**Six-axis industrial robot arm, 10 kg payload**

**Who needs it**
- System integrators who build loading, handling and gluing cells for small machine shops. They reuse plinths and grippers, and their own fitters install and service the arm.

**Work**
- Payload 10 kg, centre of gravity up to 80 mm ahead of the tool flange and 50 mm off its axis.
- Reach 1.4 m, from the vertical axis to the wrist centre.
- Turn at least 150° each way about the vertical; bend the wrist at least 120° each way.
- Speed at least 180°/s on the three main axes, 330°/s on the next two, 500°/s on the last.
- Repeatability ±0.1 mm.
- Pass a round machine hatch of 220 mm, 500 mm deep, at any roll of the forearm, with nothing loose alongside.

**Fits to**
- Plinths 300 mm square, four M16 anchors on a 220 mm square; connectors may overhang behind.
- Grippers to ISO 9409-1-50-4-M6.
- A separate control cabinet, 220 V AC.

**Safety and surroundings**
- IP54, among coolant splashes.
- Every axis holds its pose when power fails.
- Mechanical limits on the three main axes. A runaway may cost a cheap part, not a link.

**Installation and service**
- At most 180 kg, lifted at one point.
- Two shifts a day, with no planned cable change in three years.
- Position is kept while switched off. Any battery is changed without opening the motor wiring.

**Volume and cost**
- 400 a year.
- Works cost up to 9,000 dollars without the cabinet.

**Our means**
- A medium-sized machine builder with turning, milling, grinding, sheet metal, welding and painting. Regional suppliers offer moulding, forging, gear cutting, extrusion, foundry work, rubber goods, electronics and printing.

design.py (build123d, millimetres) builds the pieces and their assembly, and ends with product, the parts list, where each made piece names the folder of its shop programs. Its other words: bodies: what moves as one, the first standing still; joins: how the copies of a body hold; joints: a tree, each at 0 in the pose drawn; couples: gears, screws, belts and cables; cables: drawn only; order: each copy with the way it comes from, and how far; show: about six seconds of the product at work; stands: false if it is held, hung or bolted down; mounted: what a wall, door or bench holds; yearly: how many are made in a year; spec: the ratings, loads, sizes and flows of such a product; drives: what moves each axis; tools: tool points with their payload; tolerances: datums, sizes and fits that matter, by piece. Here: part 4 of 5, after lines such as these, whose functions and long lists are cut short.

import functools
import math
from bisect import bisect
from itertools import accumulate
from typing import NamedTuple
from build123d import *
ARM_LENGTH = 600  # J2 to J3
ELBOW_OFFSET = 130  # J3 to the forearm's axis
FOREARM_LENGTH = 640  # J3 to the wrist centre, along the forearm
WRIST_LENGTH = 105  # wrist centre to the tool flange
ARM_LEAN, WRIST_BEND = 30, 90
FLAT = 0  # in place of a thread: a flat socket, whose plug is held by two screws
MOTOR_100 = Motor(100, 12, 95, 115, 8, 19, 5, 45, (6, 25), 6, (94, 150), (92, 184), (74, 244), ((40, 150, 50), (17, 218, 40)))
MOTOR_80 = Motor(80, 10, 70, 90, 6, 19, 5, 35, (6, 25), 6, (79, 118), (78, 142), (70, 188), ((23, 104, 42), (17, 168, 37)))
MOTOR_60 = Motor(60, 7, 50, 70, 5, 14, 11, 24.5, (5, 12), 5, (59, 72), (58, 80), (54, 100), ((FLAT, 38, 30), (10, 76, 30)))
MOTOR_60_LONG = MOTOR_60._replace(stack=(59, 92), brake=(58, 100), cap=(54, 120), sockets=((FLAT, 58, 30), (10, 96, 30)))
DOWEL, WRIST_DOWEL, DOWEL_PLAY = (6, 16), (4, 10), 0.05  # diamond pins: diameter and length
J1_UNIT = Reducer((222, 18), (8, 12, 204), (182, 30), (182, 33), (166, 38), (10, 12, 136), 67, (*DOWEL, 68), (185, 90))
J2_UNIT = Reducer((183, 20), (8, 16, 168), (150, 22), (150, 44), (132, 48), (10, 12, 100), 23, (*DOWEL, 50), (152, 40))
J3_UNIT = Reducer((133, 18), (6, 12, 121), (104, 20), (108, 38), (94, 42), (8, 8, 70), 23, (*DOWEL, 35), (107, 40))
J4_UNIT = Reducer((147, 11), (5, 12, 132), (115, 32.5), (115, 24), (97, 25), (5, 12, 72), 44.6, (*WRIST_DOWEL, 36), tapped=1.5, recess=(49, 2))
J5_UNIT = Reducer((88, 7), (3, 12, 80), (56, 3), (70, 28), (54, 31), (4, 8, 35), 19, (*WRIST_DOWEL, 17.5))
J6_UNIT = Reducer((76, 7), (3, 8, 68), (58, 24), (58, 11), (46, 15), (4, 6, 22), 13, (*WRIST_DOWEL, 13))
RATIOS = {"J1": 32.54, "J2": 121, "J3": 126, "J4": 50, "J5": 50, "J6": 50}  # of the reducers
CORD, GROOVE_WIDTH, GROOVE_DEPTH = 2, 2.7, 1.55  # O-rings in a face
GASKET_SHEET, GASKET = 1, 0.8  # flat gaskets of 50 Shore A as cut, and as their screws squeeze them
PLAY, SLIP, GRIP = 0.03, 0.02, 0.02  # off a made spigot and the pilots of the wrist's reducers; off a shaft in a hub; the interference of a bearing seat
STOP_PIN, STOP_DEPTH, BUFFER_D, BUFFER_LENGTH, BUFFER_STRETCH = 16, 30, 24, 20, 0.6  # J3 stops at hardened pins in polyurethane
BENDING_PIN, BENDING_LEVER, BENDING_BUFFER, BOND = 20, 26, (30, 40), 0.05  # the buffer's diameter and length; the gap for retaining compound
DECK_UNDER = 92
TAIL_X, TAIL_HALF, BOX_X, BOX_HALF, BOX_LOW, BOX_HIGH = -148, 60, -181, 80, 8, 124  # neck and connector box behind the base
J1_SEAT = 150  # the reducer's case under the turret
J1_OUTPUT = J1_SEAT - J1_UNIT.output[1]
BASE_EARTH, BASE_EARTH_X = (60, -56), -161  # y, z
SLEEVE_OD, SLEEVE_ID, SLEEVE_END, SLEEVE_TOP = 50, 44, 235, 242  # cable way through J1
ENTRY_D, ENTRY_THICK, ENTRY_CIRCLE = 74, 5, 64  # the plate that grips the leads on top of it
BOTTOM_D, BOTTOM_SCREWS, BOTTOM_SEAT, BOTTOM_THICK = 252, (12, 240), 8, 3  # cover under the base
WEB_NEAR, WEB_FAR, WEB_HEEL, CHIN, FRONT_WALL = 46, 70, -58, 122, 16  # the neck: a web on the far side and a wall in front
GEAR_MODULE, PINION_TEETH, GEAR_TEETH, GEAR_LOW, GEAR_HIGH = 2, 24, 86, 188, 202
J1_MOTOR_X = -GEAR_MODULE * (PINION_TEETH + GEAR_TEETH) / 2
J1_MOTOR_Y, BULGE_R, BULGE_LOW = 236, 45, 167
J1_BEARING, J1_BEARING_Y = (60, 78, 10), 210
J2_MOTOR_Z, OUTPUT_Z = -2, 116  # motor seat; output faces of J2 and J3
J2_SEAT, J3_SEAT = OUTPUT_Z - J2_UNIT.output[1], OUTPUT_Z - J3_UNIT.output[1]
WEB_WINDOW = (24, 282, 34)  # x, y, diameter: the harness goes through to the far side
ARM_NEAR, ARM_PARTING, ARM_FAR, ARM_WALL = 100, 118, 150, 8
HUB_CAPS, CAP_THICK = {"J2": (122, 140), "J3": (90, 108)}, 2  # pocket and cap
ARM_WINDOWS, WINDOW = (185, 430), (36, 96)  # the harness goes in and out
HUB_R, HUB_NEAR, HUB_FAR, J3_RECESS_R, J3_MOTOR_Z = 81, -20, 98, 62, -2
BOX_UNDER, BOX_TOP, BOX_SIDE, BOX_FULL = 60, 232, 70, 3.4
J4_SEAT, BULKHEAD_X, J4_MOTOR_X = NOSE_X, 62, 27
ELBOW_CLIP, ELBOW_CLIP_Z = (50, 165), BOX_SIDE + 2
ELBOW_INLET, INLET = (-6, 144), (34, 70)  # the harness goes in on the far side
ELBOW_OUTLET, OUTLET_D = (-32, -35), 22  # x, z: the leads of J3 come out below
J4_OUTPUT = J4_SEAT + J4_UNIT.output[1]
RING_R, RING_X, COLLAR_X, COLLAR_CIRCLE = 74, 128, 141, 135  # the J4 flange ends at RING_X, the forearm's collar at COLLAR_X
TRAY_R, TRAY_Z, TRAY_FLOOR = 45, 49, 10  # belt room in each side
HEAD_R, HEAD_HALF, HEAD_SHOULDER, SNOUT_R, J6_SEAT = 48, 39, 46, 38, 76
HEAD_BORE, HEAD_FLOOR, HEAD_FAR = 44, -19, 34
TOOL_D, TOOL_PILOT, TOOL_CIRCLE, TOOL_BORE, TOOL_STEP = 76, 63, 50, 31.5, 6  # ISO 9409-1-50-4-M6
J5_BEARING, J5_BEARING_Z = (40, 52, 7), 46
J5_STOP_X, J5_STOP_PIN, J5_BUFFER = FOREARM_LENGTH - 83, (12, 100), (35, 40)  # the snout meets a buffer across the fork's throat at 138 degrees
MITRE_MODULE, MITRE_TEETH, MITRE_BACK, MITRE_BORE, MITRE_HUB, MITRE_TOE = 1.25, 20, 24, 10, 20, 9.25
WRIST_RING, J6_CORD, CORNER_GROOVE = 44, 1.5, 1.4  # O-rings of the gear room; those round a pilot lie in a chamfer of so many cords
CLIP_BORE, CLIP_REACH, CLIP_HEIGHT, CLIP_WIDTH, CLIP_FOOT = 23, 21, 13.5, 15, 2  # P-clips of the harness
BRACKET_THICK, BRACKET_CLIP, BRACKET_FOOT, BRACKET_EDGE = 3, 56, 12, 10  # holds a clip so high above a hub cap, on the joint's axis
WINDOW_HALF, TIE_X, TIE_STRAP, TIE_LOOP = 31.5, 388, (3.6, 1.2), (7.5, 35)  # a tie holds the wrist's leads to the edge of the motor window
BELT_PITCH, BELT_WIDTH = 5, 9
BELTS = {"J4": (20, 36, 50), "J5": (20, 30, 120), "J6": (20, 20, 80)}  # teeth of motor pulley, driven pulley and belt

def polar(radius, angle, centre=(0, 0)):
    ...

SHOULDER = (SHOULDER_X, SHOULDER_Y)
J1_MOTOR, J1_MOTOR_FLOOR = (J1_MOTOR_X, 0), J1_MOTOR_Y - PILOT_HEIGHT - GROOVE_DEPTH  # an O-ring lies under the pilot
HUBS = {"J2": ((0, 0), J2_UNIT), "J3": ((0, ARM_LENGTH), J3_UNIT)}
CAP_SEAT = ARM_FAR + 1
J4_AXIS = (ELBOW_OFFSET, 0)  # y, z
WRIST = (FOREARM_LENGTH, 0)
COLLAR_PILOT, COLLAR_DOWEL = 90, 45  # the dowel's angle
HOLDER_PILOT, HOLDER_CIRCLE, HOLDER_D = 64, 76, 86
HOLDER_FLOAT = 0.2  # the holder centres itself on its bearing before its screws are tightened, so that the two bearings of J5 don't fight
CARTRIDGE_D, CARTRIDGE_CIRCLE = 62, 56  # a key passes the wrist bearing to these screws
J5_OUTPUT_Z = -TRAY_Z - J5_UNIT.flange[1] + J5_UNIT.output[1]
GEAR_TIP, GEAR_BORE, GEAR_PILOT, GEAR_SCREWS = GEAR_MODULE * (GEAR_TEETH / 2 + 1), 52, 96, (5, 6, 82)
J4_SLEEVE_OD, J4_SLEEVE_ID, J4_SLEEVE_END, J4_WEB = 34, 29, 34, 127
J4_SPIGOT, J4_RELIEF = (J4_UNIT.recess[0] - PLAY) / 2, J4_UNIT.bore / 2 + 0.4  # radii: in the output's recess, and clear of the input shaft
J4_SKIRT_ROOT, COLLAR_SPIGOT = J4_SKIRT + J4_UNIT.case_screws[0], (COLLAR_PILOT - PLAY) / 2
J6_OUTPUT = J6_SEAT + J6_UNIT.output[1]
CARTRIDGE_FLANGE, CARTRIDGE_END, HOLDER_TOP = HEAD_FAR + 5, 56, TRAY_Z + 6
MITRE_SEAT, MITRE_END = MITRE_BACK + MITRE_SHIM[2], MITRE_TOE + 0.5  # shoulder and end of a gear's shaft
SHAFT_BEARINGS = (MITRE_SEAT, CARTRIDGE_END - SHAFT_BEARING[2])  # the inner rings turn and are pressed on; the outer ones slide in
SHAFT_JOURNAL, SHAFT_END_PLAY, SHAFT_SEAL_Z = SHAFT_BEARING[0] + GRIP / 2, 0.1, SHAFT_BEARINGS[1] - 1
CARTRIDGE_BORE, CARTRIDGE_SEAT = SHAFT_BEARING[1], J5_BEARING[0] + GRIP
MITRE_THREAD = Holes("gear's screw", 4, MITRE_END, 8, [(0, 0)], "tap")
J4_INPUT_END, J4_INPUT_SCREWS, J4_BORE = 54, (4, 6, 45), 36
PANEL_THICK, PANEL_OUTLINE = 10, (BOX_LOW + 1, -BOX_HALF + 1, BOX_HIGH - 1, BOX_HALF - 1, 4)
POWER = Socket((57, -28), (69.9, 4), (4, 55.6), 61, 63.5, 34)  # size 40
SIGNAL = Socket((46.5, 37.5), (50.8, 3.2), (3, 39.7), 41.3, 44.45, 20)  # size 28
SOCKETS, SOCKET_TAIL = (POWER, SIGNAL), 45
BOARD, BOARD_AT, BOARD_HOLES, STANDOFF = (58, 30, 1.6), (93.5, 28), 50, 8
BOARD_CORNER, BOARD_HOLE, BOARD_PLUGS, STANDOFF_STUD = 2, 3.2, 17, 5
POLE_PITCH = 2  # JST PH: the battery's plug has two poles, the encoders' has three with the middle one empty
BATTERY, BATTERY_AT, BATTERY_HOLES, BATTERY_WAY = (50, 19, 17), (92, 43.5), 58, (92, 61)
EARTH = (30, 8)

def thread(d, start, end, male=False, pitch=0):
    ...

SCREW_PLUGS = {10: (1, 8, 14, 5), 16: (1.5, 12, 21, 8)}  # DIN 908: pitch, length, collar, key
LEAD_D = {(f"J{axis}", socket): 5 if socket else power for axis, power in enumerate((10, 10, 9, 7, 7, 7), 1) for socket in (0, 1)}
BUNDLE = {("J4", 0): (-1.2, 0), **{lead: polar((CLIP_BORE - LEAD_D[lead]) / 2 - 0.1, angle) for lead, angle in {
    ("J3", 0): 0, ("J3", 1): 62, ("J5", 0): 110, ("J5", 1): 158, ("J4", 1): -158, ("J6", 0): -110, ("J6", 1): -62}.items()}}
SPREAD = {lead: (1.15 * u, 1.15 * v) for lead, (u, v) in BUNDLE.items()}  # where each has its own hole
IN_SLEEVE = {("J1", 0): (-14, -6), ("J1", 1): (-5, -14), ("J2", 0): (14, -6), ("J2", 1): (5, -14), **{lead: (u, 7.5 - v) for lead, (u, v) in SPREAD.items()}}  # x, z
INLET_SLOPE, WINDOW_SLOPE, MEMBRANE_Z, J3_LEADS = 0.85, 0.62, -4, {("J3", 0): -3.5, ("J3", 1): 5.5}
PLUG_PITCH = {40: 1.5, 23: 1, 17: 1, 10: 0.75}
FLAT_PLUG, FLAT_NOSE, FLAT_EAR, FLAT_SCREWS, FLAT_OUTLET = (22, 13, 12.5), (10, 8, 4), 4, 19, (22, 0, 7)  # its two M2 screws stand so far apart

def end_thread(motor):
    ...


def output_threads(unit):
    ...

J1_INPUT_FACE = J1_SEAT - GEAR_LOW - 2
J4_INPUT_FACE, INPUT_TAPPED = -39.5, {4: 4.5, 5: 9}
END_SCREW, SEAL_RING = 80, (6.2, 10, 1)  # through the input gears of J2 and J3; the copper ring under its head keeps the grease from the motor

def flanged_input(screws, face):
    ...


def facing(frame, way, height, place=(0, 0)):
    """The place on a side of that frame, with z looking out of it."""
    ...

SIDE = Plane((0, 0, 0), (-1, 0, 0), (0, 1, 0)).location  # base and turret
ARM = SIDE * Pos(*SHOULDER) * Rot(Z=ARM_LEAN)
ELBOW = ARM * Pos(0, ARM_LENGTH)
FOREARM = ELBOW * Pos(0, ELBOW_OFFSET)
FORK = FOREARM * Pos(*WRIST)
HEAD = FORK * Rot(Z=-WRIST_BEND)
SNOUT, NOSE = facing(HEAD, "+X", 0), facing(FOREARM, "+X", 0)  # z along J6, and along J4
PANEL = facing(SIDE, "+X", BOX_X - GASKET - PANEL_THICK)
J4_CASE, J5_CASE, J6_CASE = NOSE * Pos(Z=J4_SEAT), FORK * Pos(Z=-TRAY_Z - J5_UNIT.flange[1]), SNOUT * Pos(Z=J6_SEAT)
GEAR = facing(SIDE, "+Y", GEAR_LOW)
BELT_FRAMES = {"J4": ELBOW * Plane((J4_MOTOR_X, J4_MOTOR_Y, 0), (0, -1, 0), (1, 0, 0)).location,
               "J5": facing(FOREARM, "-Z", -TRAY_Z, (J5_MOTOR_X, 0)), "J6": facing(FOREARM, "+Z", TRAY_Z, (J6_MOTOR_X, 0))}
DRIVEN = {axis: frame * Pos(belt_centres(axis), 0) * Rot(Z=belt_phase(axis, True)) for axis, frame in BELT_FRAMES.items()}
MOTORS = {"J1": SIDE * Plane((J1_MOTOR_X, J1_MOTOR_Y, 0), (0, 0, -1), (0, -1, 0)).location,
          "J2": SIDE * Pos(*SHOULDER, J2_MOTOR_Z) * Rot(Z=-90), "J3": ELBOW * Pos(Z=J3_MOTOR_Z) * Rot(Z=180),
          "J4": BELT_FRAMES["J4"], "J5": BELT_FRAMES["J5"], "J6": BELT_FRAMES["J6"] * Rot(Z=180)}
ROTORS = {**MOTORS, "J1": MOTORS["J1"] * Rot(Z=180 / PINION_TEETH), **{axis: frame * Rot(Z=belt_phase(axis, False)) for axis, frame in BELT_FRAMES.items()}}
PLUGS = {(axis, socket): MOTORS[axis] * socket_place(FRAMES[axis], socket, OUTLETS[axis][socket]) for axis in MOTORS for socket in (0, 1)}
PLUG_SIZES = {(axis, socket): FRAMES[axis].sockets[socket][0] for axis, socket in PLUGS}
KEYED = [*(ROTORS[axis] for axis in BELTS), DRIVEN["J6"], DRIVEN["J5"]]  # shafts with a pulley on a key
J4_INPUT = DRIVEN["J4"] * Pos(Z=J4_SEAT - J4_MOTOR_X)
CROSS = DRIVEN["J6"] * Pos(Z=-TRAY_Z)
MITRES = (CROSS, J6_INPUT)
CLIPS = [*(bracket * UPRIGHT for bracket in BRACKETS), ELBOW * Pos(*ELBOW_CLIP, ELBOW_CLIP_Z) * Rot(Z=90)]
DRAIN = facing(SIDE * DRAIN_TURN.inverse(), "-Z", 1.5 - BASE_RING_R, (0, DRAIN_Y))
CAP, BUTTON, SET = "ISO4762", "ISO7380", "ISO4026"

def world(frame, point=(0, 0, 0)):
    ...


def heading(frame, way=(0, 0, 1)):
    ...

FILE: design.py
def many(name, count, first=1):
    return [f"{name}-{k}" for k in range(first, first + count)]


def one(*names):
    return [f"{name}-1" for name in names]


def made(folder, material, finish):
    return {"folder": folder, "material": material, "finish": finish}


def bought(name, material, finish, grams, threads=None, **more):
    return {"bought": name, "material": material, "finish": finish, "grams": grams, **({"threads": threads} if threads else {}), **more}


def motor_pieces(piece, motor, rating, grams):
    name = f"AC servo motor {rating}, with absolute encoder"
    sockets = [thread(d, (height, 0, -along), (height + 0.4 * d, 0, -along), True, PLUG_PITCH[d]) for d, along, height in motor.sockets if d != FLAT]
    sockets += [thread(2, (height, 0, z), (height - 5, 0, z)) for d, along, height in motor.sockets if d == FLAT
                for z in (-along - FLAT_SCREWS / 2, -along + FLAT_SCREWS / 2)]
    end = [thread(motor.end_screw, (0, 0, motor.nose), (0, 0, motor.nose - end_thread(motor)))]
    return {piece: bought(name, ALLOY, "black paint", 0.7 * grams, sockets), f"{piece} shaft": bought(name, "steel C45", "ground steel", 0.3 * grams, end)}


def reducer_pieces(axis, unit, kind, grams, input_threads=None, case="bright steel"):
    name = f"{kind}, ratio {RATIOS[axis]}:1"
    return {f"{axis} reducer {part}": bought(name, HARD, case if part == "case" else "bright steel", weight, threads)
            for part, weight, threads in zip(("case", "output", "input"), grams, (None, output_threads(unit), input_threads))}


def bearing_pieces(piece, name, grams):
    return {f"{piece} {part} ring": bought(name, "bearing steel", "ground steel", weight) for part, weight in zip(("inner", "outer"), grams)}


def screw_plug_piece(d, grams):
    pitch, length, collar, key = SCREW_PLUGS[d]
    return bought(f"screw plug DIN908 M{d}x{pitch}, steel, hexagon socket {key}, with sealant", "mild steel S235",
                  "zinc steel", grams, [thread(d, (0, 0, 0), (0, 0, -length), True, pitch)])


def diamond_pin_piece(d, length, grams):
    return bought(f"diamond locating pin {d} x {length}, shank n6, head {d - DOWEL_PLAY}, hardened and ground", "bearing steel", "ground steel", grams)


def stop_pin_piece(d, length, grams):
    """It is pressed in with retaining compound."""
    return bought(f"hardened dowel pin {d} m6 x {length}, steel, ISO 8734", "bearing steel", "ground steel", grams)


def buffer_piece(pin, outside, length, grams):
    return bought(f"polyurethane bush {pin} x {outside} x {length}, 90 Shore A", "TPU", "white plastic", grams)


def plug_piece(d, use, grams):
    return bought(f"keyed angle plug M{d}, {use}", "zinc", "black paint", grams, [thread(d, (0, 0, 0), (0, 0, 0.45 * d), False, PLUG_PITCH[d])])


def rubber(name, grams, **more):
    return bought(name, "rubber NBR", "black rubber", grams, **more)


WHITE, ALLOY, HARD = "white paint", "aluminium 6061-T6", "alloy steel 42CrMo4"
SCREWS = {  # these and the set screws go in with medium thread locker, which also seals them; cover screws and earth screws go in dry
    "M2x8": ["Flat plug screw"], "M3x6": ["Board screw"], "M3x8": ["Socket screw", "Battery screw"], "M3x12": ["J5 case screw", "J6 case screw", "Cartridge screw"],
    "M3x25": ["Battery cover screw"], "M4x6": ["Earth screw"], "M4x10": ["J6 output screw", "Power socket screw", "Cable entry screw"],
    "M4x12": ["Belt cover screw", "J5 output screw", "Holder screw"], "M4x18": ["J4 pulley screw"],
    "M5x12": ["Wrist motor screw", "Wrist plate screw"], "M5x16": ["J4 plate screw", "J4 output screw"],
    "M5x20": ["Centre gear screw", "Elbow cover screw", "Connector plate screw", "J4 case screw"],
    "M6x20": ["Clip screw, thread lock", "Bracket screw", "Pinion screw", "Elbow motor screw"],
    "M6x30": ["J3 case screw", "Collar screw"], f"M6x{END_SCREW}": ["Input gear screw"],
    "M8x25": ["Main motor screw"], "M8x30": ["J1 case screw", "J3 output screw"],
    "M8x35": ["J2 case screw"], "M10x35": ["J1 output screw", "J2 output screw"]}
PLATED = ("Belt cover screw", "Elbow cover screw", "Collar screw", "Socket screw", "Power socket screw", "Battery cover screw",
          "Connector plate screw", "Earth screw", "J6 case screw")
PIECES = {
    "Base": made("base", "cast iron", WHITE),
    "Turret": made("turret", "ductile iron", WHITE),
    "Lower arm": made("lower_arm", "ductile iron", WHITE),
    "Elbow housing": made("elbow", "aluminium A356", WHITE),
    "Elbow cover": made("rear_cover", "aluminium A356", WHITE),
    "Forearm": made("forearm", "aluminium A356", WHITE),
    "Wrist head": made("wrist_head", ALLOY, WHITE),
    "J5 belt cover": made("wrist_cover", "ABS", "#2a62b8 plastic"),
    "J6 belt cover": made("wrist_cover", "ABS", "white plastic"),
    "Centre gear": made("centre_gear", HARD, "ground steel"),
    "Pinion": made("pinion", "case-hardening steel 16MnCr5", "ground steel"),
    "J1 cable sleeve": made("j1_sleeve", "steel C45", "blackened steel"),
    "J4 cable sleeve": made("j4_sleeve", ALLOY, "aluminium"),
    "J4 flange": made("j4_flange", ALLOY, WHITE),
    "Tool flange": made("tool_flange", "steel C45", "blackened steel"),
    "Bearing cartridge": made("cartridge", "steel C45", "blackened steel"),
    "Bearing holder": made("bearing_holder", ALLOY, "aluminium"),
    "Cross shaft": made("cross_shaft", "steel C45", "bright steel"),
    "Small pulley": made("small_pulley", ALLOY, "aluminium"),
    "J5 pulley": made("j5_pulley", ALLOY, "aluminium"),
    "J4 pulley": made("j4_pulley", ALLOY, "aluminium"),
    "Pulley washer": made("pulley_washer", "mild steel S235", "zinc steel"),
    "Pinion washer": made("pinion_washer", "steel C45", "blackened steel"),
    "Bottom cover": made("bottom_cover", "mild steel S235", "zinc steel"),
    "Bottom gasket": made("bottom_gasket", "rubber NBR", "black rubber"),
    "Motor plate": made("motor_plate", "mild steel S235", "zinc steel"),
    "Shoulder cap": made("shoulder_cap", "mild steel S235", WHITE),
    "Elbow cap": made("elbow_cap", "mild steel S235", WHITE),
    "Connector plate": made("connector_plate", ALLOY, WHITE),
    "Connector gasket": made("connector_gasket", "rubber NBR", "black rubber"),
    "Wrist gasket": made("wrist_gasket", "rubber NBR", "black rubber"),
    "Elbow gasket": made("elbow_gasket", "rubber NBR", "black rubber"),
    "Battery board": made("battery_board", "FR4", "green"),
    "Battery cover": made("battery_cover", ALLOY, WHITE),
    "Battery gasket": made("battery_gasket", "rubber NBR", "black rubber"),
    "Bending stop pin": made("bending_pin", "structural steel S355", "zinc steel"),
    "Harness bracket": made("harness_bracket", "mild steel S235", "zinc steel"),
    **motor_pieces("Main motor", MOTOR_100, "2 kW 220 V, 6.4 N m, 3000 rpm (5000 at most), shaft seal, 24 V brake 8 N m", 7000),
    **motor_pieces("Elbow motor", MOTOR_80, "1 kW 220 V, 3.2 N m, 3000 rpm (5000 at most), 24 V brake 3.2 N m", 3500),
    **motor_pieces("Forearm motor", MOTOR_60_LONG, "400 W 220 V, 1.27 N m, 3000 rpm (6000 at most), 24 V brake 1.3 N m", 1700),
    **motor_pieces("Wrist motor", MOTOR_60, "200 W 220 V, 0.64 N m, 3000 rpm (5000 at most), 24 V brake 1.3 N m", 1200),
    **reducer_pieces("J1", J1_UNIT, "hollow cycloidal reducer 50C with main bearings, 490 N m", (6200, 7400, 1000), flanged_input(GEAR_SCREWS, J1_INPUT_FACE)),
    **reducer_pieces("J2", J2_UNIT, "cycloidal reducer 60N with main bearings, 600 N m", (3600, 4900, 450)),
    **reducer_pieces("J3", J3_UNIT, "cycloidal reducer 25N with main bearings, 245 N m", (1500, 2000, 400)),
    **reducer_pieces("J4", J4_UNIT, "hollow strain wave reducer size 32 with crossed roller bearing", (1950, 2260, 290),
                     flanged_input(J4_INPUT_SCREWS, J4_INPUT_FACE), WHITE),
    **reducer_pieces("J5", J5_UNIT, "strain wave reducer size 20 with crossed roller bearing", (420, 400, 80),
                     [thread(5, (0, 0, MOTOR_60.nose), (0, 0, MOTOR_60.nose - end_thread(MOTOR_60)))]),
    **reducer_pieces("J6", J6_UNIT, "strain wave reducer size 17 with crossed roller bearing", (280, 260, 70),
                     [thread(MITRE_THREAD.d, (0, 0, MITRE_END), (0, 0, MITRE_END + MITRE_THREAD.depth))], WHITE),
    **bearing_pieces("Gear bearing", "thin section bearing 60 x 78 x 10, radial, 11.4 kN", (42, 62)),
    **bearing_pieces("Wrist bearing", "thin section bearing 40 x 52 x 7, radial, sealed, 3.4 kN", (13, 19)),
    "Shaft bearing inner ring": {"bought": "BEARING 6902"},
    "Shaft bearing outer ring": {"bought": "BEARING 6902"},
    "Mitre gear": bought(f"mitre gear module {MITRE_MODULE}, {MITRE_TEETH} teeth, hardened, bore {MITRE_BORE} with keyway", "steel C45", "blackened steel", 27),
    "Mitre gear shim": bought("shim ring DIN988 10 x 16 x 0.5, steel", "spring steel", "bright steel", 0.5),
    "Mitre gear key": bought("parallel key DIN6885 A 3 x 3 x 10, steel C45", "steel C45", "bright steel", 0.65),
    "Mitre gear washer": bought("large washer ISO7093 M4, steel", "mild steel S235", "zinc steel", 0.8),
    **{f"{axis} belt": rubber(f"timing belt HTD 5M, {BELT_WIDTH} wide, endless, {teeth[2] * BELT_PITCH} long, {teeth[2]} teeth",
                              round(0.155 * teeth[2]), flexible=True) for axis, teeth in BELTS.items()},
    "Sleeve seal": rubber("rotary shaft seal 50 x 72 x 8, type A, nbr", 35),
    "Input seal": bought("rotary shaft seal 35 x 52 x 7, type A, fkm", "rubber FKM", "black rubber", 18),
    "Cross shaft seal": bought("rotary shaft seal 15 x 26 x 7, type A, fkm", "rubber FKM", "black rubber", 5),
    "J1 case O-ring": {"bought": f"ORING {J1_UNIT.rings[0]}x{CORD}"},
    "J1 output O-ring": {"bought": f"ORING {J1_UNIT.rings[1]}x{CORD}"},
    "J1 motor O-ring": {"bought": f"ORING {J1_UNIT.rings[1]}x{CORD}"},
    "J2 case O-ring": {"bought": f"ORING {J2_UNIT.rings[0]}x{CORD}"},
    "J3 case O-ring": {"bought": f"ORING {J3_UNIT.rings[0]}x{CORD}"},
    "Output O-ring": {"bought": f"ORING {J2_UNIT.rings[1]}x{CORD}"},
    "Wrist O-ring": {"bought": f"ORING {WRIST_RING}x{CORD}"},
    "J6 case O-ring": {"bought": f"ORING {J6_UNIT.pilot[0]}x{J6_CORD}"},
    "Output dowel": diamond_pin_piece(*DOWEL, 3),
    "Wrist dowel": diamond_pin_piece(*WRIST_DOWEL, 0.9),
    "Motor key": bought("parallel key DIN6885 A 6 x 6 x 25, steel C45", "steel C45", "bright steel", 6.7),
    "Pulley key": bought("parallel key DIN6885 A 5 x 5 x 12, steel C45", "steel C45", "bright steel", 2.1),
    "Grease plug": screw_plug_piece(10, 7.3),
    "Drain plug": screw_plug_piece(16, 24),
    "Sealing ring": bought("flat sealing ring DIN 7603 6 x 10 x 1, copper, for M6", "copper", "copper", 0.4),
    "Stop pin": stop_pin_piece(STOP_PIN, STOP_DEPTH + BUFFER_LENGTH, 78),
    "J5 stop pin": stop_pin_piece(*J5_STOP_PIN, 88),
    "Large stop buffer": buffer_piece(BENDING_PIN, *BENDING_BUFFER, 19),
    "Stop buffer": buffer_piece(STOP_PIN, BUFFER_D, BUFFER_LENGTH, 6),
    "J5 stop buffer": buffer_piece(J5_STOP_PIN[0], *J5_BUFFER, 41),
    "Clinch nut": {"bought": "CLINCH M6"},
    "Cable tie": bought("cable tie 3.6 x 140, nylon, 180 N", "pa66", "black plastic", 0.7, flexible=True),
    "Turret grommet": rubber(f"rubber grommet for a {WEB_WINDOW[2]} mm hole, {WEB_FAR - WEB_NEAR} mm wall", 10),
    "Harness clip": bought(f"cushioned harness clamp for a bundle of {CLIP_BORE}, M6", "mild steel S235", "zinc steel", 18),
    "Arm grommet": rubber(f"split cable entry grommet, oval {WINDOW[0]} x {WINDOW[1]}, 8 leads", 22),
    "Turret cable entry": bought(f"split cable entry plate with strain relief, round {ENTRY_D}, 12 leads", "pa66", "light grey plastic", 27),
    "Elbow cable entry": rubber(f"split cable entry grommet, oval {INLET[0]} x {INLET[1]}, 8 leads", 14),
    "Lead bush": rubber(f"split cable entry grommet, round {OUTLET_D}, 2 leads", 4),
    "Large plug": plug_piece(40, "motor power, 8 poles, 70 A 630 V", 330),
    "Elbow power plug": plug_piece(23, "motor power, 8 poles, 30 A 630 V", 90),
    "Flat plug": bought("keyed flat plug, motor power, 6 poles, 10 A 250 V", "pa66", "black plastic", 8),
    "Medium plug": plug_piece(17, "encoder, 8 poles, 3 A 60 V", 45),
    "Small plug": plug_piece(10, "encoder, 6 poles, 2 A 30 V", 12),
    "Power socket": bought("keyed wall socket MS3100 size 40 with cable clamp, 9 poles of 46 A, 16 of 13 A and 4 of 80 A, 500 V", ALLOY, "black paint", 330),
    "Power socket gasket": rubber("flange gasket for a wall socket size 40, nbr", 2),
    "Socket gasket": rubber("flange gasket for a wall socket size 28, nbr", 1),
    "Signal socket": bought("keyed wall socket MS3100 size 28 with cable clamp, 37 poles, key position W", ALLOY, "black paint", 120),
    "Encoder battery": bought("encoder battery 3.6 V, lithium thionyl chloride, fused, in a clip-in holder", "ABS", "black plastic", 35),
    "Standoff": bought(f"hexagon standoff M3 x {STANDOFF}, male-female, 5.5 across flats, brass", "brass C360", "brass", 1.6,
                       [thread(3, (0, 0, STANDOFF), (0, 0, 2)), thread(3, (0, 0, 0), (0, 0, -STANDOFF_STUD), True)]),
    "Earth tag": bought("ring terminal M4, 2.5 mm2, tinned copper", "copper", "tin", 1),
    **{name: {"bought": f"{CAP} {size}", **({"finish": "zinc steel"} if name in PLATED else {})} for size, names in SCREWS.items() for name in names},
    "Bottom cover screw": {"bought": f"{BUTTON} M5x10"},
    "Hub cap screw": {"bought": f"{BUTTON} M4x10"},
    "Pulley screw, thread lock": {"bought": f"{BUTTON} M5x12"},
    "Mitre gear screw": {"bought": f"{BUTTON} M4x8"},
    "Blanking screw": {"bought": f"{SET} M6x8", "finish": "zinc steel"},
    "Eye blank": {"bought": f"{SET} M10x10", "finish": "zinc steel"}}


def keyed(number, pulley):
    """A pulley with its key, washer and screw."""
    return [pulley, f"Pulley key-{number}", f"Pulley washer-{number}", f"Pulley screw, thread lock-{number}"]


def mitre(number):
    """A mitre gear with what holds it, in the order of fitting."""
    return [f"Mitre gear{part}-{number}" for part in (" shim", " key", "", " washer", " screw")]


BELT_MOTORS = [[f"{motor}-{number}", f"{motor} shaft-{number}"] for motor, number in (("Forearm motor", 1), ("Wrist motor", 1), ("Wrist motor", 2))]


def wrist_motor(number):
    """What stands still of a wrist drive."""
    return [BELT_MOTORS[number - 1][0], f"Motor plate-{number}", *many("Wrist motor screw", 4, 4 * number - 3),
            f"Flat plug-{number}", *many("Flat plug screw", 2, 2 * number - 1), f"Small plug-{number}", f"J{number + 3} belt-1"]


BODIES = {
    "base": one("Base"),
    "turret": [*one("Turret", "J1 reducer case", "J1 case O-ring", "Gear bearing outer ring", "Sleeve seal",
                    "Turret cable entry", "Turret grommet", "J1 motor O-ring", "J2 reducer case", "J2 case O-ring", "Input seal"),
               *many("J1 case screw", 12), *many("J2 case screw", 16), *many("Main motor", 2),
               *many("Main motor screw", 8), *many("Large plug", 2), *many("Medium plug", 2),
               *many("Grease plug", 3), *many("Large stop buffer", 2, 2), *many("Bending stop pin", 2, 2), *many("Cable entry screw", 4)],
    "J1 gear": [*one("Centre gear", "J1 reducer input", "Gear bearing inner ring"), *many("Centre gear screw", 6)],
    "J1 rotor": one("Main motor shaft", "Motor key", "Pinion", "Pinion washer", "Pinion screw"),
    "J2 rotor": ["Main motor shaft-2", "Motor key-2", *one("J2 reducer input", "Sealing ring", "Input gear screw")],
    "lower arm": [*one("Lower arm", "J2 reducer output", "J3 reducer output", "Shoulder cap", "Elbow cap"), *many("J2 output screw", 12), *many("J3 output screw", 8),
                  *many("Output O-ring", 2), *many("Output dowel", 2, 2), *many("Hub cap screw", 8), *many("Arm grommet", 2),
                  *many("Harness bracket", 2), *many("Bracket screw", 4), *many("Clinch nut", 2),
                  *many("Harness clip", 2), *many("Clip screw, thread lock", 2), *many("Blanking screw", 2)],
    "elbow": [*one("Elbow housing", "J3 reducer case", "J3 case O-ring", "Elbow motor", "J4 reducer case",
                   "Elbow cable entry", "Lead bush", "Elbow gasket", "Elbow cover", "Elbow power plug", "Eye blank"),
              "Input seal-2", "Harness clip-3", "Clip screw, thread lock-3", *many("J3 case screw", 12),
              *many("Elbow motor screw", 4), "Medium plug-3", *many("Grease plug", 2, 4),
              *many("Stop buffer", 2), *many("Stop pin", 2), *many("Blanking screw", 4, 3), *many("J4 case screw", 12), *wrist_motor(1),
              *many("J4 plate screw", 4), *many("Elbow cover screw", 6)],
    "J3 rotor": [*one("Elbow motor shaft", "J3 reducer input"), "Motor key-3", "Sealing ring-2", "Input gear screw-2"],
    "J4 input": [*one("J4 reducer input", "J4 pulley"), *many("J4 pulley screw", 6)],
    "J4 rotor": ["Forearm motor shaft-1", *keyed(1, "Small pulley-1")],
    "forearm": [*one("Forearm", "J4 reducer output", "J4 flange", "J4 cable sleeve", "J5 reducer case", "Bearing holder",
                     "Wrist bearing outer ring", "J5 belt cover", "J6 belt cover", "Cable tie", "J5 stop pin", "J5 stop buffer", "Wrist dowel"), "Wrist dowel-4",
                *many("J4 output screw", 12), *many("Collar screw", 8), *wrist_motor(2), *wrist_motor(3), *many("Wrist plate screw", 8), *many("J5 case screw", 12),
                *many("Holder screw", 6), *many("Wrist gasket", 2), *many("Belt cover screw", 16)],
    "J5 input": ["J5 reducer input-1", *keyed(5, "J5 pulley-1")],
    "J5 rotor": ["Wrist motor shaft-1", *keyed(2, "Small pulley-2")],
    "J6 rotor": ["Wrist motor shaft-2", *keyed(3, "Small pulley-3")],
    "wrist head": [*one("Wrist head", "J5 reducer output", "Bearing cartridge", "Wrist bearing inner ring", "J6 reducer case", "Cross shaft seal", "J6 case O-ring"),
                   *many("J5 output screw", 8), *many("Cartridge screw", 6), *many("Shaft bearing outer ring", 2), *many("J6 case screw", 8),
                   *many("Wrist O-ring", 2), *many("Grease plug", 2, 7), "Wrist dowel-2"],
    "cross shaft": ["Cross shaft-1", *mitre(1), *many("Shaft bearing inner ring", 2), *keyed(4, "Small pulley-4")],
    "J6 input": ["J6 reducer input-1", *mitre(2)],
    "flange": [*one("Tool flange", "J6 reducer output"), *many("J6 output screw", 6), "Wrist dowel-3"]}


def hinge(name, on, moves, frame, span=None):
    return {"name": name, "type": "hinge", "on": on, "moves": moves, "at": world(frame), "axis": heading(frame), **({"range": span} if span else {})}


def spins(body, on, frame):
    return hinge(body, on, body, frame)


def reduces(axis, follower, way):
    return {"follows": follower, "drive": axis, "ratio": way * RATIOS[axis], "between": one(f"{axis} reducer input", f"{axis} reducer output"), "unit": True}


def drive(axis, motor, number, rated, peak, speed):
    return {"joint": axis, "by": [f"{motor}-{number}", f"{motor} shaft-{number}"], "rated": rated, "peak": peak, "speed": speed, "brake": True}


# ---------------------------------------------------------------- order of assembly
def put(copies, frame=None, way=(0, 0, 1), travel=40):
    """The copies come from that way of the frame."""
    copies = [copies] if isinstance(copies, str) else copies
    return {"put": copies, **({"from": heading(frame, way), "travel": travel} if frame else {})}


def group(name, *steps):
    return {"group": name, "steps": list(steps)}


def reducer(axis, parts=("case", "output", "input")):
    return [f"{axis} reducer {part}-1" for part in parts]


def rings(bearing, number=1):
    return [f"{bearing} inner ring-{number}", f"{bearing} outer ring-{number}"]


def pulley_steps(number, pulley):
    return [put(f"Pulley key-{number}", KEYED[number - 1], AHEAD, 10), put(pulley, KEYED[number - 1])]


def belt_steps(axis, *numbers):
    """The belt slides on along the shafts, and only then do those pulleys get the washers that guide it."""
    return [put(f"{axis} belt-1", BELT_FRAMES[axis], travel=20),
            *(put(f"{part}-{number}", KEYED[number - 1]) for number in numbers for part in ("Pulley washer", "Pulley screw, thread lock"))]


def mitre_steps(number):
    return [put(part, MITRES[number - 1], *((AHEAD, 10) if "key" in part else (BACK, 25))) for part in mitre(number)]


def plug_steps(axis):
    names, steps = {40: "Large plug", 23: "Elbow power plug", 17: "Medium plug", 10: "Small plug", FLAT: "Flat plug"}, []
    for lead in ((axis, 0), (axis, 1)):
        size = PLUG_SIZES[lead]
        number = [other for other in PLUGS if PLUG_SIZES[other] == size].index(lead) + 1
        steps.append(put(f"{names[size]}-{number}", PLUGS[lead], travel=20))
        steps += [put(many("Flat plug screw", 2, 2 * number - 1), PLUGS[lead], travel=15)] * (size == FLAT)
    return steps


def wrist_drive(number, *more):
    axis = f"J{number + 3}"
    frame = BELT_FRAMES[axis]
    return group(f"{axis} drive", put(BELT_MOTORS[number - 1]), put(f"Motor plate-{number}", frame),
                 put(many("Wrist motor screw", 4, 4 * number - 3), frame, BACK, 20), *pulley_steps(number, f"Small pulley-{number}"), *more, *plug_steps(axis))


def main_drive(axis, motor, key):
    frame = ROTORS[axis]
    return group(f"{axis} drive", put(motor), put(f"Motor key-{key}", frame, (1, 0, 0), 10), put(f"{axis} reducer input-1", frame, travel=50),
                 put(f"Sealing ring-{key - 1}", frame), put(f"Input gear screw-{key - 1}", frame, travel=90))


BACK, RISE, SINK, AHEAD, BEHIND = (0, 0, -1), (0, 1, 0), (0, -1, 0), (1, 0, 0), (-1, 0, 0)
# Each motor is slid in while its belt goes on, and drawn back to tighten it. The J4 belt hangs on its motor's pulley, and goes onto the
# open end of the reducer's pulley as that motor goes in.
# The harness is made and tested beforehand, with its contacts crimped on. It is drawn through base, arm and J4, the contacts are clicked into
# their plugs, the split entries are closed round it, and the covers go on last; the steps show entries and plugs without their leads
ORDER = [
    put("Base-1"), put("Output dowel-1", SIDE, RISE), put("J1 cable sleeve-1", SIDE, SINK, 160), put("Drain plug-1", DRAIN), put("Grease plug-6", SIDE),
    put("Bending stop pin-1", SIDE, RISE), put("Large stop buffer-1", SIDE, RISE, 50), put("Earth tag-2", SIDE, BEHIND), put("Earth screw-2", SIDE, BEHIND),
    group("J1 gearing", put(reducer("J1")), put("Centre gear-1", GEAR), put(many("Centre gear screw", 6), GEAR), put(rings("Gear bearing"), GEAR),
          put("J1 case O-ring-1", GEAR, travel=90), put("J1 output O-ring-1", GEAR, BACK)),
    group("turret", put("Turret-1"), put("Sleeve seal-1", SIDE, SINK, 100), put("@J1 gearing", SIDE, SINK, 100), put(many("J1 case screw", 12), SIDE, SINK)),
    put("@turret", SIDE, RISE, 150), put(many("J1 output screw", 12), SIDE, SINK),
    put("Turret cable entry-1", SIDE, RISE, 10), put(many("Cable entry screw", 4), SIDE, RISE, 15),
    group("J1 drive", put(one("Main motor", "Main motor shaft")), put("Motor key-1", ROTORS["J1"], AHEAD, 10), put("Pinion-1", ROTORS["J1"], travel=50),
          put("Pinion washer-1", ROTORS["J1"]), put("Pinion screw-1", ROTORS["J1"])),
    put("J1 motor O-ring-1", SIDE, RISE), put("@J1 drive", SIDE, RISE, 80), put(many("Main motor screw", 4), SIDE, RISE), put("Grease plug-1", SIDE, BACK),
    put("Turret grommet-1", SIDE),

    put("Input seal-1", SIDE, BACK, 50), put("J2 case O-ring-1", SIDE), put(reducer("J2", ("case", "output")), SIDE, travel=70), put(many("J2 case screw", 16), SIDE),
    main_drive("J2", ["Main motor-2", "Main motor shaft-2"], 2), put("@J2 drive", SIDE, BACK, 160), put(many("Main motor screw", 4, 5), SIDE, BACK),
    put(many("Grease plug", 2, 2), SIDE, BACK), put(many("Bending stop pin", 2, 2), SIDE, travel=80), put(many("Large stop buffer", 2, 2), SIDE, travel=50),
    group("lower arm", put("Lower arm-1"), put(many("Output dowel", 2, 2), SIDE, BACK), put(many("Blanking screw", 2), SIDE, BACK)),
    put("Output O-ring-1", SIDE), put("@lower arm", SIDE, travel=60), put(many("J2 output screw", 12), SIDE),

    group("J4 gearing", put(reducer("J4")), put("J4 pulley-1", NOSE, BACK), put(many("J4 pulley screw", 6), NOSE, BACK)),
    group("J4 flange", put("J4 flange-1"), put("Wrist dowel-1", NOSE, BACK), put("Wrist dowel-4", NOSE)),
    main_drive("J3", one("Elbow motor", "Elbow motor shaft"), 3), wrist_drive(1, *belt_steps("J4", 1)),
    group("elbow", put("Elbow housing-1"), put("Input seal-2", ELBOW, BACK, 50), put("J3 case O-ring-1", ELBOW), put(reducer("J3", ("case", "output")), ELBOW, travel=70),
          put(many("J3 case screw", 12), ELBOW), put("@J3 drive", ELBOW, BACK, 150), put(many("Elbow motor screw", 4), ELBOW, BACK),
          put(many("Grease plug", 2, 4), ELBOW, BACK), put([*many("Blanking screw", 4, 3), "Eye blank-1"], ELBOW, RISE),
          put(many("Stop pin", 2), ELBOW), put(many("Stop buffer", 2), ELBOW), put("Output O-ring-2", ELBOW),
          put("Elbow cable entry-1", ELBOW), put("Lead bush-1", ELBOW, SINK, 16), put("@J4 gearing", NOSE, travel=90), put(many("J4 case screw", 12), NOSE),
          put("@J4 drive", NOSE, BACK, 140), put(many("J4 plate screw", 4), NOSE, BACK),
          put("@J4 flange", NOSE), put(many("J4 output screw", 12), NOSE), put("J4 cable sleeve-1", NOSE, travel=100)),
    put("@elbow", ELBOW, BACK, 60), put(many("J3 output screw", 8), ELBOW),

    group("J6 gearing", put(reducer("J6")), *mitre_steps(2), put("J6 case O-ring-1", SNOUT, BACK, 80)),
    group("tool flange", put("Tool flange-1"), put("Wrist dowel-3", SNOUT, BACK)),
    group("head", put("Wrist head-1"), put("Wrist dowel-2", FORK, BACK), put("Wrist O-ring-1", FORK, BACK)),
    group("cross shaft", put("Cross shaft-1"), put(rings("Shaft bearing", 2), CROSS, BACK, 50)),
    # A tapered fitting sleeve on the gear's end leads the cross shaft through its seal, and is drawn off below.
    group("cartridge", put("Bearing cartridge-1"), put("Cross shaft seal-1", CROSS), put("@cross shaft", CROSS, travel=60),
          put(rings("Shaft bearing"), CROSS, BACK), *mitre_steps(1), put("Wrist O-ring-2", CROSS, BACK)),
    group("forearm", put("Forearm-1"), put("J5 stop buffer-1", FORK, RISE, 90), put("J5 stop pin-1", FORK, BACK, 120),
          put("@head", HEAD, AHEAD, 120), put(reducer("J5"), FORK, BACK, 60), put(many("J5 case screw", 12), FORK, BACK),
          put(many("J5 output screw", 8), FORK, travel=100), put("@J6 gearing", SNOUT, travel=90), put(many("J6 case screw", 8), SNOUT),
          put("@cartridge", FORK, travel=70), put(many("Cartridge screw", 6), FORK), put(rings("Wrist bearing"), FORK),
          put("Bearing holder-1", FORK), put(many("Holder screw", 6), FORK), put(many("Grease plug", 2, 7), SNOUT, BACK),
          put("@tool flange", SNOUT), put(many("J6 output screw", 6), SNOUT)),
    put("@forearm", NOSE), put([*many("Collar screw", 4), *many("Collar screw", 2, 7)], NOSE, travel=FOREARM_LENGTH),
    {"put": many("Collar screw", 2, 5), "path": [[40 * v for v in heading(FOREARM, AHEAD)], [60 * v for v in heading(FOREARM, SINK)]]},
    *pulley_steps(4, "Small pulley-4"), *pulley_steps(5, "J5 pulley-1"), wrist_drive(2), wrist_drive(3),
    put("@J5 drive", FORK, BACK, 130), put(many("Wrist plate screw", 4), FORK, BACK), *belt_steps("J5", 2, 5),
    put("@J6 drive", FORK, travel=130), put(many("Wrist plate screw", 4, 5), FORK), *belt_steps("J6", 3, 4),

    put(many("Arm grommet", 2), ARM), put(one("Shoulder cap", "Elbow cap"), ARM), put(many("Hub cap screw", 8), ARM),  # the caps are bedded in sealant
    *(step for k, clip in enumerate(CLIPS[:2], 1) for step in (
        group(f"bracket {k}", put(f"Harness bracket-{k}"), put(f"Clinch nut-{k}", clip, BACK, 10)), put(f"@bracket {k}", ARM), put(many("Bracket screw", 2, 2 * k - 1), ARM))),
    *(put(f"{part}-{k}", clip, travel=25) for k, clip in enumerate(CLIPS, 1) for part in ("Harness clip", "Clip screw, thread lock")),
    {"put": ["Cable tie-1"], "in_place": "tied"}, *plug_steps("J1"), *plug_steps("J2"), *plug_steps("J3"),
    group("connector plate", put("Connector plate-1"), put(one("Power socket gasket", "Socket gasket"), PANEL, BACK),
          put(one("Power socket", "Signal socket"), PANEL, BACK, 50), put([*many("Power socket screw", 4), *many("Socket screw", 4)], PANEL, BACK),
          put("Encoder battery-1", PANEL, BACK), put(many("Battery screw", 2), PANEL, BACK), put(many("Standoff", 2), PANEL),
          put("Battery board-1", PANEL), put(many("Board screw", 2), PANEL), put("Earth tag-1", PANEL), put("Earth screw-1", PANEL)),
    put("Connector gasket-1", PANEL, BACK), put("@connector plate", PANEL, BACK), put(many("Connector plate screw", 6), PANEL, BACK),
    put("Battery gasket-1", PANEL, BACK), put("Battery cover-1", PANEL, BACK), put(many("Battery cover screw", 4), PANEL, BACK),
    put("Bottom gasket-1", SIDE, SINK), put("Bottom cover-1", SIDE, SINK), put(many("Bottom cover screw", BOTTOM_SCREWS[0]), SIDE, SINK),
    put("Elbow gasket-1", NOSE, BACK), put("Elbow cover-1", NOSE, BACK), put(many("Elbow cover screw", 6), NOSE, BACK),
    put("Wrist gasket-1", FORK, BACK), put("J5 belt cover-1", FORK, BACK), put(many("Belt cover screw", 8), FORK, BACK),
    put("Wrist gasket-2", FORK), put("J6 belt cover-1", FORK), put(many("Belt cover screw", 8, 9), FORK)]


# ---------------------------------------------------------------- harness
def via(body, frame, point, way, across=(0, 0, 1), offset=(0, 0)):
    """A point of a cable's way. offset is its place in a bundle: along across."""
    along = Vector(way).normalized()
    first = (Vector(across) - along * along.dot(Vector(across))).normalized() if any(offset) else Vector()
    return [body, world(frame, Vector(point) + first * offset[0] + along.cross(first) * offset[1]), heading(frame, way)]


def plug_end(body, lead):
    d = PLUG_SIZES[lead]
    return via(body, PLUGS[lead], FLAT_OUTLET if d == FLAT else (1.3 * d, 0, 0.88 * d), BEHIND)


SOCKET_END = SOCKET_TAIL - GASKET
# The leads lie in a loose loop round the floor of the base before they rise through J1. They twist over the 0.7 m from the sockets
# to the turret's entry, by 240 degrees a metre; they are made for 360.
BASE_LOOP = [((-59, 46, -59), (0.6, -0.1, -1), (0.7, 0.3, 1)), ((25, 38, -80), (1, 0, 0.3), (-0.3, 0, 1)), ((92, 35, 9), (-0.1, -0.1, 1), BEHIND),
             ((7, 26, 89), (-1, 0, -0.3), (0, -0.4, -1)), ((-27, 30, 51), (-0.2, 0.3, -1), (1, -0.5, -0.2))]  # point, way, across
CLAMP_ORDER = ["325146", "163254"]  # of the axes' leads, round the clamp of each socket

def from_socket(lead):
    """From a pin of the power or the signal socket, round the base and up the J1 sleeve."""
    socket, (u, v), angle = SOCKETS[lead[1]], IN_SLEEVE[lead], 60 * CLAMP_ORDER[lead[1]].index(lead[0][1])
    return [via("base", PANEL, (*polar(0.33 * socket.clamp, angle, socket.at), SOCKET_END), (0, 0, 1)),
            *(via("base", SIDE, *point, (u, -v)) for point in BASE_LOOP), via("base", SIDE, (u, DECK_UNDER, v), RISE),
            via("turret", SIDE, (u, SLEEVE_END - 4, v), RISE), via("turret", SIDE, (u, SLEEVE_TOP + ENTRY_THICK, v), RISE)]


CLIP_Z = CAP_SEAT + CAP_THICK + BRACKET_CLIP
LOOP_Z, LEG_BEND = CLIP_Z + CLIP_WIDTH, 42  # where the loops begin; the radius at the foot of the leg beside J3
J3_LEG = (ELBOW_CLIP[0] + CLIP_WIDTH / 2 + LEG_BEND, ELBOW_CLIP[1] - CLIP_REACH)
TO_WINDOW = [((6, 273, 18), (0.5, 1, 0.9), (1, 0.2, 0.3)), ((26, 283, 63), (0, -0.1, 1), (1, -0.3, 0))]
# Each loop runs from a leg beside the hub to a clip on the joint's axis. The joint turns that clip about the bundle's own line, so the loop
# keeps its length over the whole range and only twists: by 240 degrees a metre at J2, and 260 at J3.
HALF_SPAN = (Vector(*SHOULDER) - Vector(*WEB_WINDOW[:2])) / 2
OVER_J2 = (Vector(*WEB_WINDOW[:2], LOOP_Z + HALF_SPAN.length) + HALF_SPAN, HALF_SPAN, (0.7, -1, -0.7))
OVER_J3 = [((-32, 62, LOOP_Z + 70), (-0.2, 1, 0.2), BACK), ((31, 160, LOOP_Z + 70), (1, 0.1, -0.2), BACK)]


def bundle(lead):
    """The eight leads of J3 to J6 run together, from the base over the hubs of J2 and J3 into the elbow."""
    def run(body, frame, *points):
        return [via(body, frame, *point, BUNDLE[lead]) for point in points]

    def entry(body, frame, middle, way, across, reach):
        return [via(body, frame, Vector(*middle) + Vector(way).normalized() * along, way, across, SPREAD[lead]) for along in (-reach, reach)]

    hub, beam, skin, mouth, out = CAP_SEAT + 16, (ARM_NEAR + ARM_FAR) / 2, ARM_FAR + MEMBRANE_Z, CLIP_Z - 4, (0, 0, 1)
    window, (low, high), clip = WEB_WINDOW[:2], ARM_WINDOWS, (J3_LEG[1], ELBOW_CLIP_Z + CLIP_HEIGHT)
    bend = [((J3_LEG[0] + LEG_BEND * (c - 1), clip[0], clip[1] + LEG_BEND * (1 - s)), (-s, 0, -c), (-c, 0, s)) for c, s in (polar(1, a) for a in (0, 45, 90))]
    return [*from_socket(lead),
            *run("turret", SIDE, *TO_WINDOW, ((*window, ARM_NEAR), out, AHEAD), ((*window, LOOP_Z), out, AHEAD), OVER_J2),
            *run("lower arm", ARM, ((0, 0, LOOP_Z), BACK, SINK), ((0, 0, mouth), BACK, SINK), ((0, mouth - hub, hub), RISE, BACK), ((0, low - 55, hub), RISE, BACK)),
            *entry("lower arm", ARM, (0, low, skin), (0, 1, -WINDOW_SLOPE), BACK, 20),
            *run("lower arm", ARM, ((0, low + 60, beam), RISE, BACK), ((0, high - 60, beam), RISE, BACK)),
            *entry("lower arm", ARM, (0, high, skin), (0, 1, WINDOW_SLOPE), BACK, 20),
            *run("lower arm", ARM, ((0, high + 55, hub), RISE, BACK), ((0, ARM_LENGTH - mouth + hub, hub), RISE, BACK),
                 ((0, ARM_LENGTH, mouth), out, RISE), ((0, ARM_LENGTH, LOOP_Z), out, RISE)),
            *run("elbow", ELBOW, *OVER_J3, ((*J3_LEG, LOOP_Z), BACK, BEHIND), *bend,
                 ((ELBOW_CLIP[0] - CLIP_WIDTH / 2, *clip), BEHIND, out)),
            *entry("elbow", ELBOW, (*ELBOW_INLET, BOX_SIDE + MEMBRANE_Z), (-1, 0, -INLET_SLOPE), out, 11)]


# The last stretches of each lead, as (point, way)
ON_TURRET = {
    ("J1", 0): [((-47, 295, -33), (-1, 0.2, -0.6)), ((-103, 311, -80), (-0.7, 1, -0.5))],
    ("J1", 1): [((-62, 340, -48), RISE), ((-62, 425, -52), RISE)],
    ("J2", 0): [((53, 296, -21), (1, 0.5, -0.4)), ((102, 293, -47), (1, -0.1, -0.5))],
    ("J2", 1): [((45, 280, -48), (1, 0.1, -0.5)), ((102, 313, -104), BACK), ((102, 313, -192), BACK)]}
IN_ELBOW = {
    ("J3", 0): [((-55, 137, 36), (-0.5, -0.3, -1))],
    ("J3", 1): [((-36, 150, 39), (-0.2, -0.6, -1))],
    ("J4", 0): [],
    ("J4", 1): [((-17, 140, 45), (-1, 0, -0.5))],
    ("J5", 0): [((-38, 141, 43), (-0.7, -1, -0.5)), ((-38, 113, 16), (0.7, -0.5, -1))],
    ("J5", 1): [((-12, 140, 18), (0.8, -0.3, -1)), ((11, 136, 7), (1, -0.1, 0))],
    ("J6", 0): [((-22, 132, 33), (0.1, -0.2, -1)), ((1, 127, 6), (1, -0.1, -0.3))],
    ("J6", 1): [((-27, 136, 33), (0.3, 0.1, -1)), ((4, 134, 2), (1, 0, -0.5))]}
UNDER_ELBOW = {
    ("J3", 0): [((-52, 21, -41), (-0.4, -1, -0.5))],
    ("J3", 1): [((-38, 35, -87), (-0.2, 0, -1)), ((-45, 47, -127), (-0.2, 0.1, -1))]}
IN_FOREARM = {
    ("J5", 0): [((417, 46, 14), (1, 0.5, -1)), ((433, 42, -4), (0.9, -1, -1))],
    ("J5", 1): [((424, 35, 31), (1, -0.3, -0.3))],
    ("J6", 0): [((405, 41, 29), (1, 0.7, -0.1)), ((445, 41, 15), (1, -0.9, -0.5))],
    ("J6", 1): [((417, 38, 1), (1, 0.2, -0.8))]}
TIED = {("J5", 1): 2.7, ("J6", 0): 8.9, ("J5", 0): 16.1, ("J6", 1): 22.3}  # how far under the wall each lies in the cable tie


def lead_way(lead):
    def run(body, frame, points):
        return [via(body, frame, *point) for point in points]

    if lead in ON_TURRET:
        return [*from_socket(lead), *run("turret", SIDE, ON_TURRET[lead]), plug_end("turret", lead)]
    way = [*bundle(lead), *run("elbow", ELBOW, IN_ELBOW[lead])]
    if lead in UNDER_ELBOW:
        bush = [((ELBOW_OUTLET[0] + J3_LEADS[lead], y, ELBOW_OUTLET[1]), SINK) for y in (BOX_UNDER + 16, BOX_UNDER + 1)]
        way += run("elbow", ELBOW, [*bush, *UNDER_ELBOW[lead]])
    if lead not in IN_FOREARM:
        return [*way, plug_end("elbow", lead)]
    y, z, tied = 5 if lead[1] else -4, 4 if TIED[lead] < 10 else -4, TRAY_Z - TRAY_FLOOR - TIED[lead]
    return [*way, via("elbow", ELBOW, (J4_MOTOR_X, ELBOW_OFFSET + y, z), AHEAD),
            *run("forearm", FOREARM, [((250, y, z), AHEAD), ((345, 20, tied - 14), (1, 0.45, 0.4)), ((TIE_X, WINDOW_HALF + TIE_LOOP[0] / 2, tied), AHEAD), *IN_FOREARM[lead]]),
            plug_end("forearm", lead)]


def panel_wire(d, finish, *points):
    """A short wire behind the connector plate, through points (place, way)."""
    return {"d": d, "finish": finish, "through": [via("base", PANEL, *point) for point in points]}


BOARD_PLUG_Z, POWER_END = PANEL_THICK + STANDOFF + BOARD[2], ((*POWER.at, SOCKET_END), (0, 0, 1))
EARTH_WAYS = [[((56, -3, 67), (0.2, 1, 0.2)), ((79, 26, 36), (0, -0.2, -1))],
              [((73, -18, 71), (1, 0.7, -0.1)), ((80, -2, 34), (0.2, -0.2, -1)), ((99, -35, 17), (0, -1, 0.2))]]
CABLES = [
    *({"d": d, "finish": "black rubber", "through": lead_way(lead)} for lead, d in LEAD_D.items()),
    panel_wire(3, "green plastic", POWER_END, *EARTH_WAYS[0], ((EARTH[0] + 15, EARTH[1], PANEL_THICK + 2.2), BEHIND)),
    panel_wire(3, "green plastic", POWER_END, *EARTH_WAYS[1], ((BASE_EARTH[0] + 15, BASE_EARTH[1], BASE_EARTH_X - BOX_X + GASKET + PANEL_THICK - 2.2), BEHIND)),
    *(panel_wire(1.4, finish, ((BATTERY_WAY[0] + k, BATTERY_WAY[1], 0), (0, 0, 1)), ((BATTERY_WAY[0] + k, BATTERY_WAY[1], BOARD_PLUG_Z), (0, 0, 1)),
                 ((BOARD_AT[0] + k, BOARD_AT[1] + BOARD_PLUGS + 8, BOARD_PLUG_Z + 8), SINK), ((BOARD_AT[0] + k, BOARD_AT[1] + BOARD_PLUGS, BOARD_PLUG_Z), BACK))
      for k, finish in ((-1, "red plastic"), (1, "black plastic"))),
    *(panel_wire(1.4, finish, ((BOARD_AT[0] + k * POLE_PITCH, BOARD_AT[1] - BOARD_PLUGS, BOARD_PLUG_Z), (0, 0, 1)), ((78 + k, 16, 30), (-1, 0.2, 0.5)),
                 ((58 + k, 28, SOCKET_END + 10), (-0.8, 0.8, 0.2)), ((SIGNAL.at[0] + k, SIGNAL.at[1], SOCKET_END), BACK))
      for k, finish in ((-1, "red plastic"), (1, "black plastic")))]


def fit(at, d, size="H7", **position):
    return {"at": list(at), "d": d, "size": size, **position}


def held(face, register, *features):
    return {"general": "ISO 2768-mK", "datums": [list(face), list(register)], "features": list(features)}


TOLERANCES = {  # the seats of reducers, motors and bearings
    "Base": held((50, J1_OUTPUT, 0), (J1_UNIT.output[0] / 2, J1_OUTPUT + 2, 0), fit((0, J1_OUTPUT + 2, 0), J1_UNIT.output[0]), fit((0, J1_OUTPUT - 10, 0), SLEEVE_OD)),
    "Turret": held((J1_UNIT.case_screws[2] / 2, J1_SEAT, 0), (J1_UNIT.pilot[0] / 2, J1_SEAT + 10, 0), fit((0, J1_SEAT + 10, 0), J1_UNIT.pilot[0]),
                   fit((*SHOULDER, J2_SEAT - 10), J2_UNIT.pilot[0]), fit((*SHOULDER, J2_MOTOR_Z + 2), MOTOR_100.pilot),
                   fit((0, J1_BEARING_Y + 5, 0), J1_BEARING[1], position=0.03), fit((J1_MOTOR_X, J1_MOTOR_Y - 2, 0), MOTOR_100.pilot, position=0.1)),
    "Lower arm": held((30, 0, OUTPUT_Z), (J2_UNIT.output[0] / 2, 0, OUTPUT_Z - 2), *(fit((*centre, OUTPUT_Z - 2), unit.output[0]) for centre, unit in HUBS.values())),
    "Elbow housing": held((J3_UNIT.case_screws[2] / 2, 0, J3_SEAT), (J3_UNIT.pilot[0] / 2, 0, J3_SEAT - 10), fit((0, 0, J3_SEAT - 10), J3_UNIT.pilot[0]),
                          fit((0, 0, J3_MOTOR_Z + 2), MOTOR_80.pilot), fit((J4_SEAT - 10, *J4_AXIS), J4_UNIT.pilot[0])),
    "J4 flange": held((J4_SPIGOT + 4, 0, J4_OUTPUT), (J4_SPIGOT, 0, J4_OUTPUT - 0.7), fit((0, 0, J4_OUTPUT - 0.7), 2 * J4_SPIGOT, "h7"),
                      fit((0, 0, RING_X + 2), 2 * COLLAR_SPIGOT, "h7", position=0.05), fit((0, 0, J4_WEB - 3), J4_SLEEVE_OD)),
    "Forearm": held((FOREARM_LENGTH + J5_UNIT.case_screws[2] / 2, 0, -TRAY_Z), (FOREARM_LENGTH + J5_UNIT.body[0] / 2, 0, 3 - TRAY_Z),
                    fit((*WRIST, 3 - TRAY_Z), J5_UNIT.body[0]), fit((*WRIST, TRAY_Z - 3), HOLDER_PILOT, position=HOLDER_FLOAT / 2), fit((RING_X + 3, 0, 0), COLLAR_PILOT)),
    "Wrist head": held((J5_UNIT.output[0] / 2 - 1.2, 0, J5_OUTPUT_Z), (J5_UNIT.output[0] / 2, 0, J5_OUTPUT_Z - 1), fit((0, 0, J5_OUTPUT_Z - 1), J5_UNIT.output[0]),
                       fit((0, 0, HEAD_FAR - 6), HEAD_BORE, position=0.05), fit((J6_SEAT - 10, 0, 0), J6_UNIT.pilot[0], position=0.05)),
    "Tool flange": held((J6_UNIT.output[0] / 2 - 3, 0, J6_OUTPUT), (J6_UNIT.output[0] / 2, 0, J6_OUTPUT - 1), fit((0, 0, J6_OUTPUT - 1), J6_UNIT.output[0]),
                        fit((0, 0, WRIST_LENGTH - 3), TOOL_BORE, position=0.03), fit((0, 0, WRIST_LENGTH - 3), TOOL_PILOT, "h8", position=0.03),
                        fit((TOOL_CIRCLE / 2, 0, WRIST_LENGTH - 3), 6, position=0.05)),  # ISO 9409-1
    "Cross shaft": held((SHAFT_JOURNAL / 2 + 0.8, 0, CARTRIDGE_END), (SHAFT_JOURNAL / 2, 0, SHAFT_BEARINGS[1] + 3), fit((0, 0, SHAFT_BEARINGS[0] + 3), SHAFT_JOURNAL, "js6"),
                        fit((0, 0, MITRE_END + 1.5), MITRE_BORE - SLIP, "js7"), fit((0, 0, TRAY_Z + MOTOR_60.shoulder + 0.5), MOTOR_60.shaft - SLIP, "js7")),
    "Bearing cartridge": held((CARTRIDGE_D / 2 - 1.5, 0, HEAD_FAR), ((HEAD_BORE - PLAY) / 2, 0, HEAD_FAR - 3), fit((0, 0, J5_BEARING_Z + 3), CARTRIDGE_SEAT, "js6"),
                              fit((0, 0, HEAD_FAR - 3), HEAD_BORE - PLAY, "js7"), *(fit((0, 0, z + 3), CARTRIDGE_BORE, "H6") for z in SHAFT_BEARINGS)),
    "Bearing holder": held((HOLDER_D / 2 - 2, 0, TRAY_Z), ((HOLDER_PILOT - HOLDER_FLOAT) / 2, 0, TRAY_Z - 3), fit((0, 0, J5_BEARING_Z + 3), J5_BEARING[1]))}

product = {
    "name": "Six-axis industrial robot arm",
    "yearly": 400,
    "pieces": PIECES,
    "bodies": BODIES,
    "joins": [
        ["J1 cable sleeve-1", "Base-1", "press"], ["J4 cable sleeve-1", "J4 flange-1", "press"],
        ["Sleeve seal-1", "Turret-1", "press"], ["Input seal-1", "Turret-1", "press"], ["Input seal-2", "Elbow housing-1", "press"],
        ["Cross shaft seal-1", "Bearing cartridge-1", "press"], ["Gear bearing inner ring-1", "Centre gear-1", "press"],
        ["Wrist bearing inner ring-1", "Bearing cartridge-1", "press"],
        *([f"Shaft bearing inner ring-{k}", "Cross shaft-1", "press"] for k in (1, 2)),
        *([f"Output dowel-{k}", link, "press"] for k, link in enumerate(one("Base", "Lower arm", "Lower arm"), 1)),
        *([f"Wrist dowel-{k}", link, "press"] for k, link in enumerate(one("J4 flange", "Wrist head", "Tool flange", "J4 flange"), 1)),
        *([f"Arm grommet-{k}", "Lower arm-1", "snap"] for k in (1, 2)), ["Elbow cable entry-1", "Elbow housing-1", "snap"],
        ["Turret grommet-1", "Turret-1", "snap"], ["Cable tie-1", "Forearm-1", "tie"], ["Lead bush-1", "Elbow housing-1", "press"],
        *([f"Clinch nut-{k}", f"Harness bracket-{k}", "press"] for k in (1, 2)),
        *([f"Bending stop pin-{k}", link, "glue"] for k, link in enumerate(one("Base", "Turret", "Turret"), 1)),  # retaining compound
        *([f"Large stop buffer-{k}", f"Bending stop pin-{k}", "press"] for k in (1, 2, 3)),
        *([f"Stop pin-{k}", "Elbow housing-1", "press"] for k in (1, 2)), *([f"Stop buffer-{k}", f"Stop pin-{k}", "press"] for k in (1, 2)),
        ["J5 stop pin-1", "Forearm-1", "press"], ["J5 stop buffer-1", "J5 stop pin-1", "press"]],
    "joints": [
        hinge("J1", "base", "turret", facing(SIDE, "+Y", J1_SEAT), [-170, 170]),
        hinge("J2", "turret", "lower arm", ARM * Pos(Z=OUTPUT_Z), [-150 - ARM_LEAN, 85 - ARM_LEAN]),
        hinge("J3", "lower arm", "elbow", ELBOW * Pos(Z=OUTPUT_Z), [-95, 170]),
        hinge("J4", "elbow", "forearm", NOSE * Pos(Z=J4_OUTPUT), [-120, 120]),  # held by the controller, to spare the wrist's leads
        hinge("J5", "forearm", "wrist head", FORK, [WRIST_BEND - 135, WRIST_BEND + 135]),
        hinge("J6", "wrist head", "flange", SNOUT * Pos(Z=J6_OUTPUT), [-360, 360]),
        spins("J1 gear", "turret", GEAR), spins("J1 rotor", "turret", facing(SIDE, "+Y", J1_MOTOR_Y, J1_MOTOR)), spins("J2 rotor", "turret", MOTORS["J2"]),
        spins("J3 rotor", "elbow", MOTORS["J3"]), spins("J4 input", "elbow", J4_INPUT), spins("J4 rotor", "elbow", MOTORS["J4"]),
        spins("J5 input", "forearm", J5_CASE), spins("J5 rotor", "forearm", MOTORS["J5"] * Rot(X=180)), spins("J6 rotor", "forearm", MOTORS["J6"]),
        spins("cross shaft", "wrist head", DRIVEN["J6"]), spins("J6 input", "wrist head", J6_CASE)],
    "couples": [
        reduces("J1", "J1 gear", -1), {"follows": "J1 rotor", "drive": "J1 gear", "ratio": -GEAR_TEETH / PINION_TEETH, "between": one("Pinion", "Centre gear")},
        reduces("J2", "J2 rotor", 1), reduces("J3", "J3 rotor", -1),
        reduces("J4", "J4 input", -1), {"follows": "J4 rotor", "drive": "J4 input", "between": one("Small pulley", "J4 pulley"), "belt": "J4 belt-1"},
        reduces("J5", "J5 input", -1), {"follows": "J5 rotor", "drive": "J5 input", "between": ["Small pulley-2", "J5 pulley-1"], "belt": "J5 belt-1"},
        # J5 also rolls the cross shaft against its belt. The controller takes that out, and the couples leave it out
        reduces("J6", "J6 input", -1), {"follows": "cross shaft", "drive": "J6 input", "ratio": -1, "between": many("Mitre gear", 2)},
        {"follows": "J6 rotor", "drive": "cross shaft", "between": many("Small pulley", 2, 3), "belt": "J6 belt-1"}],
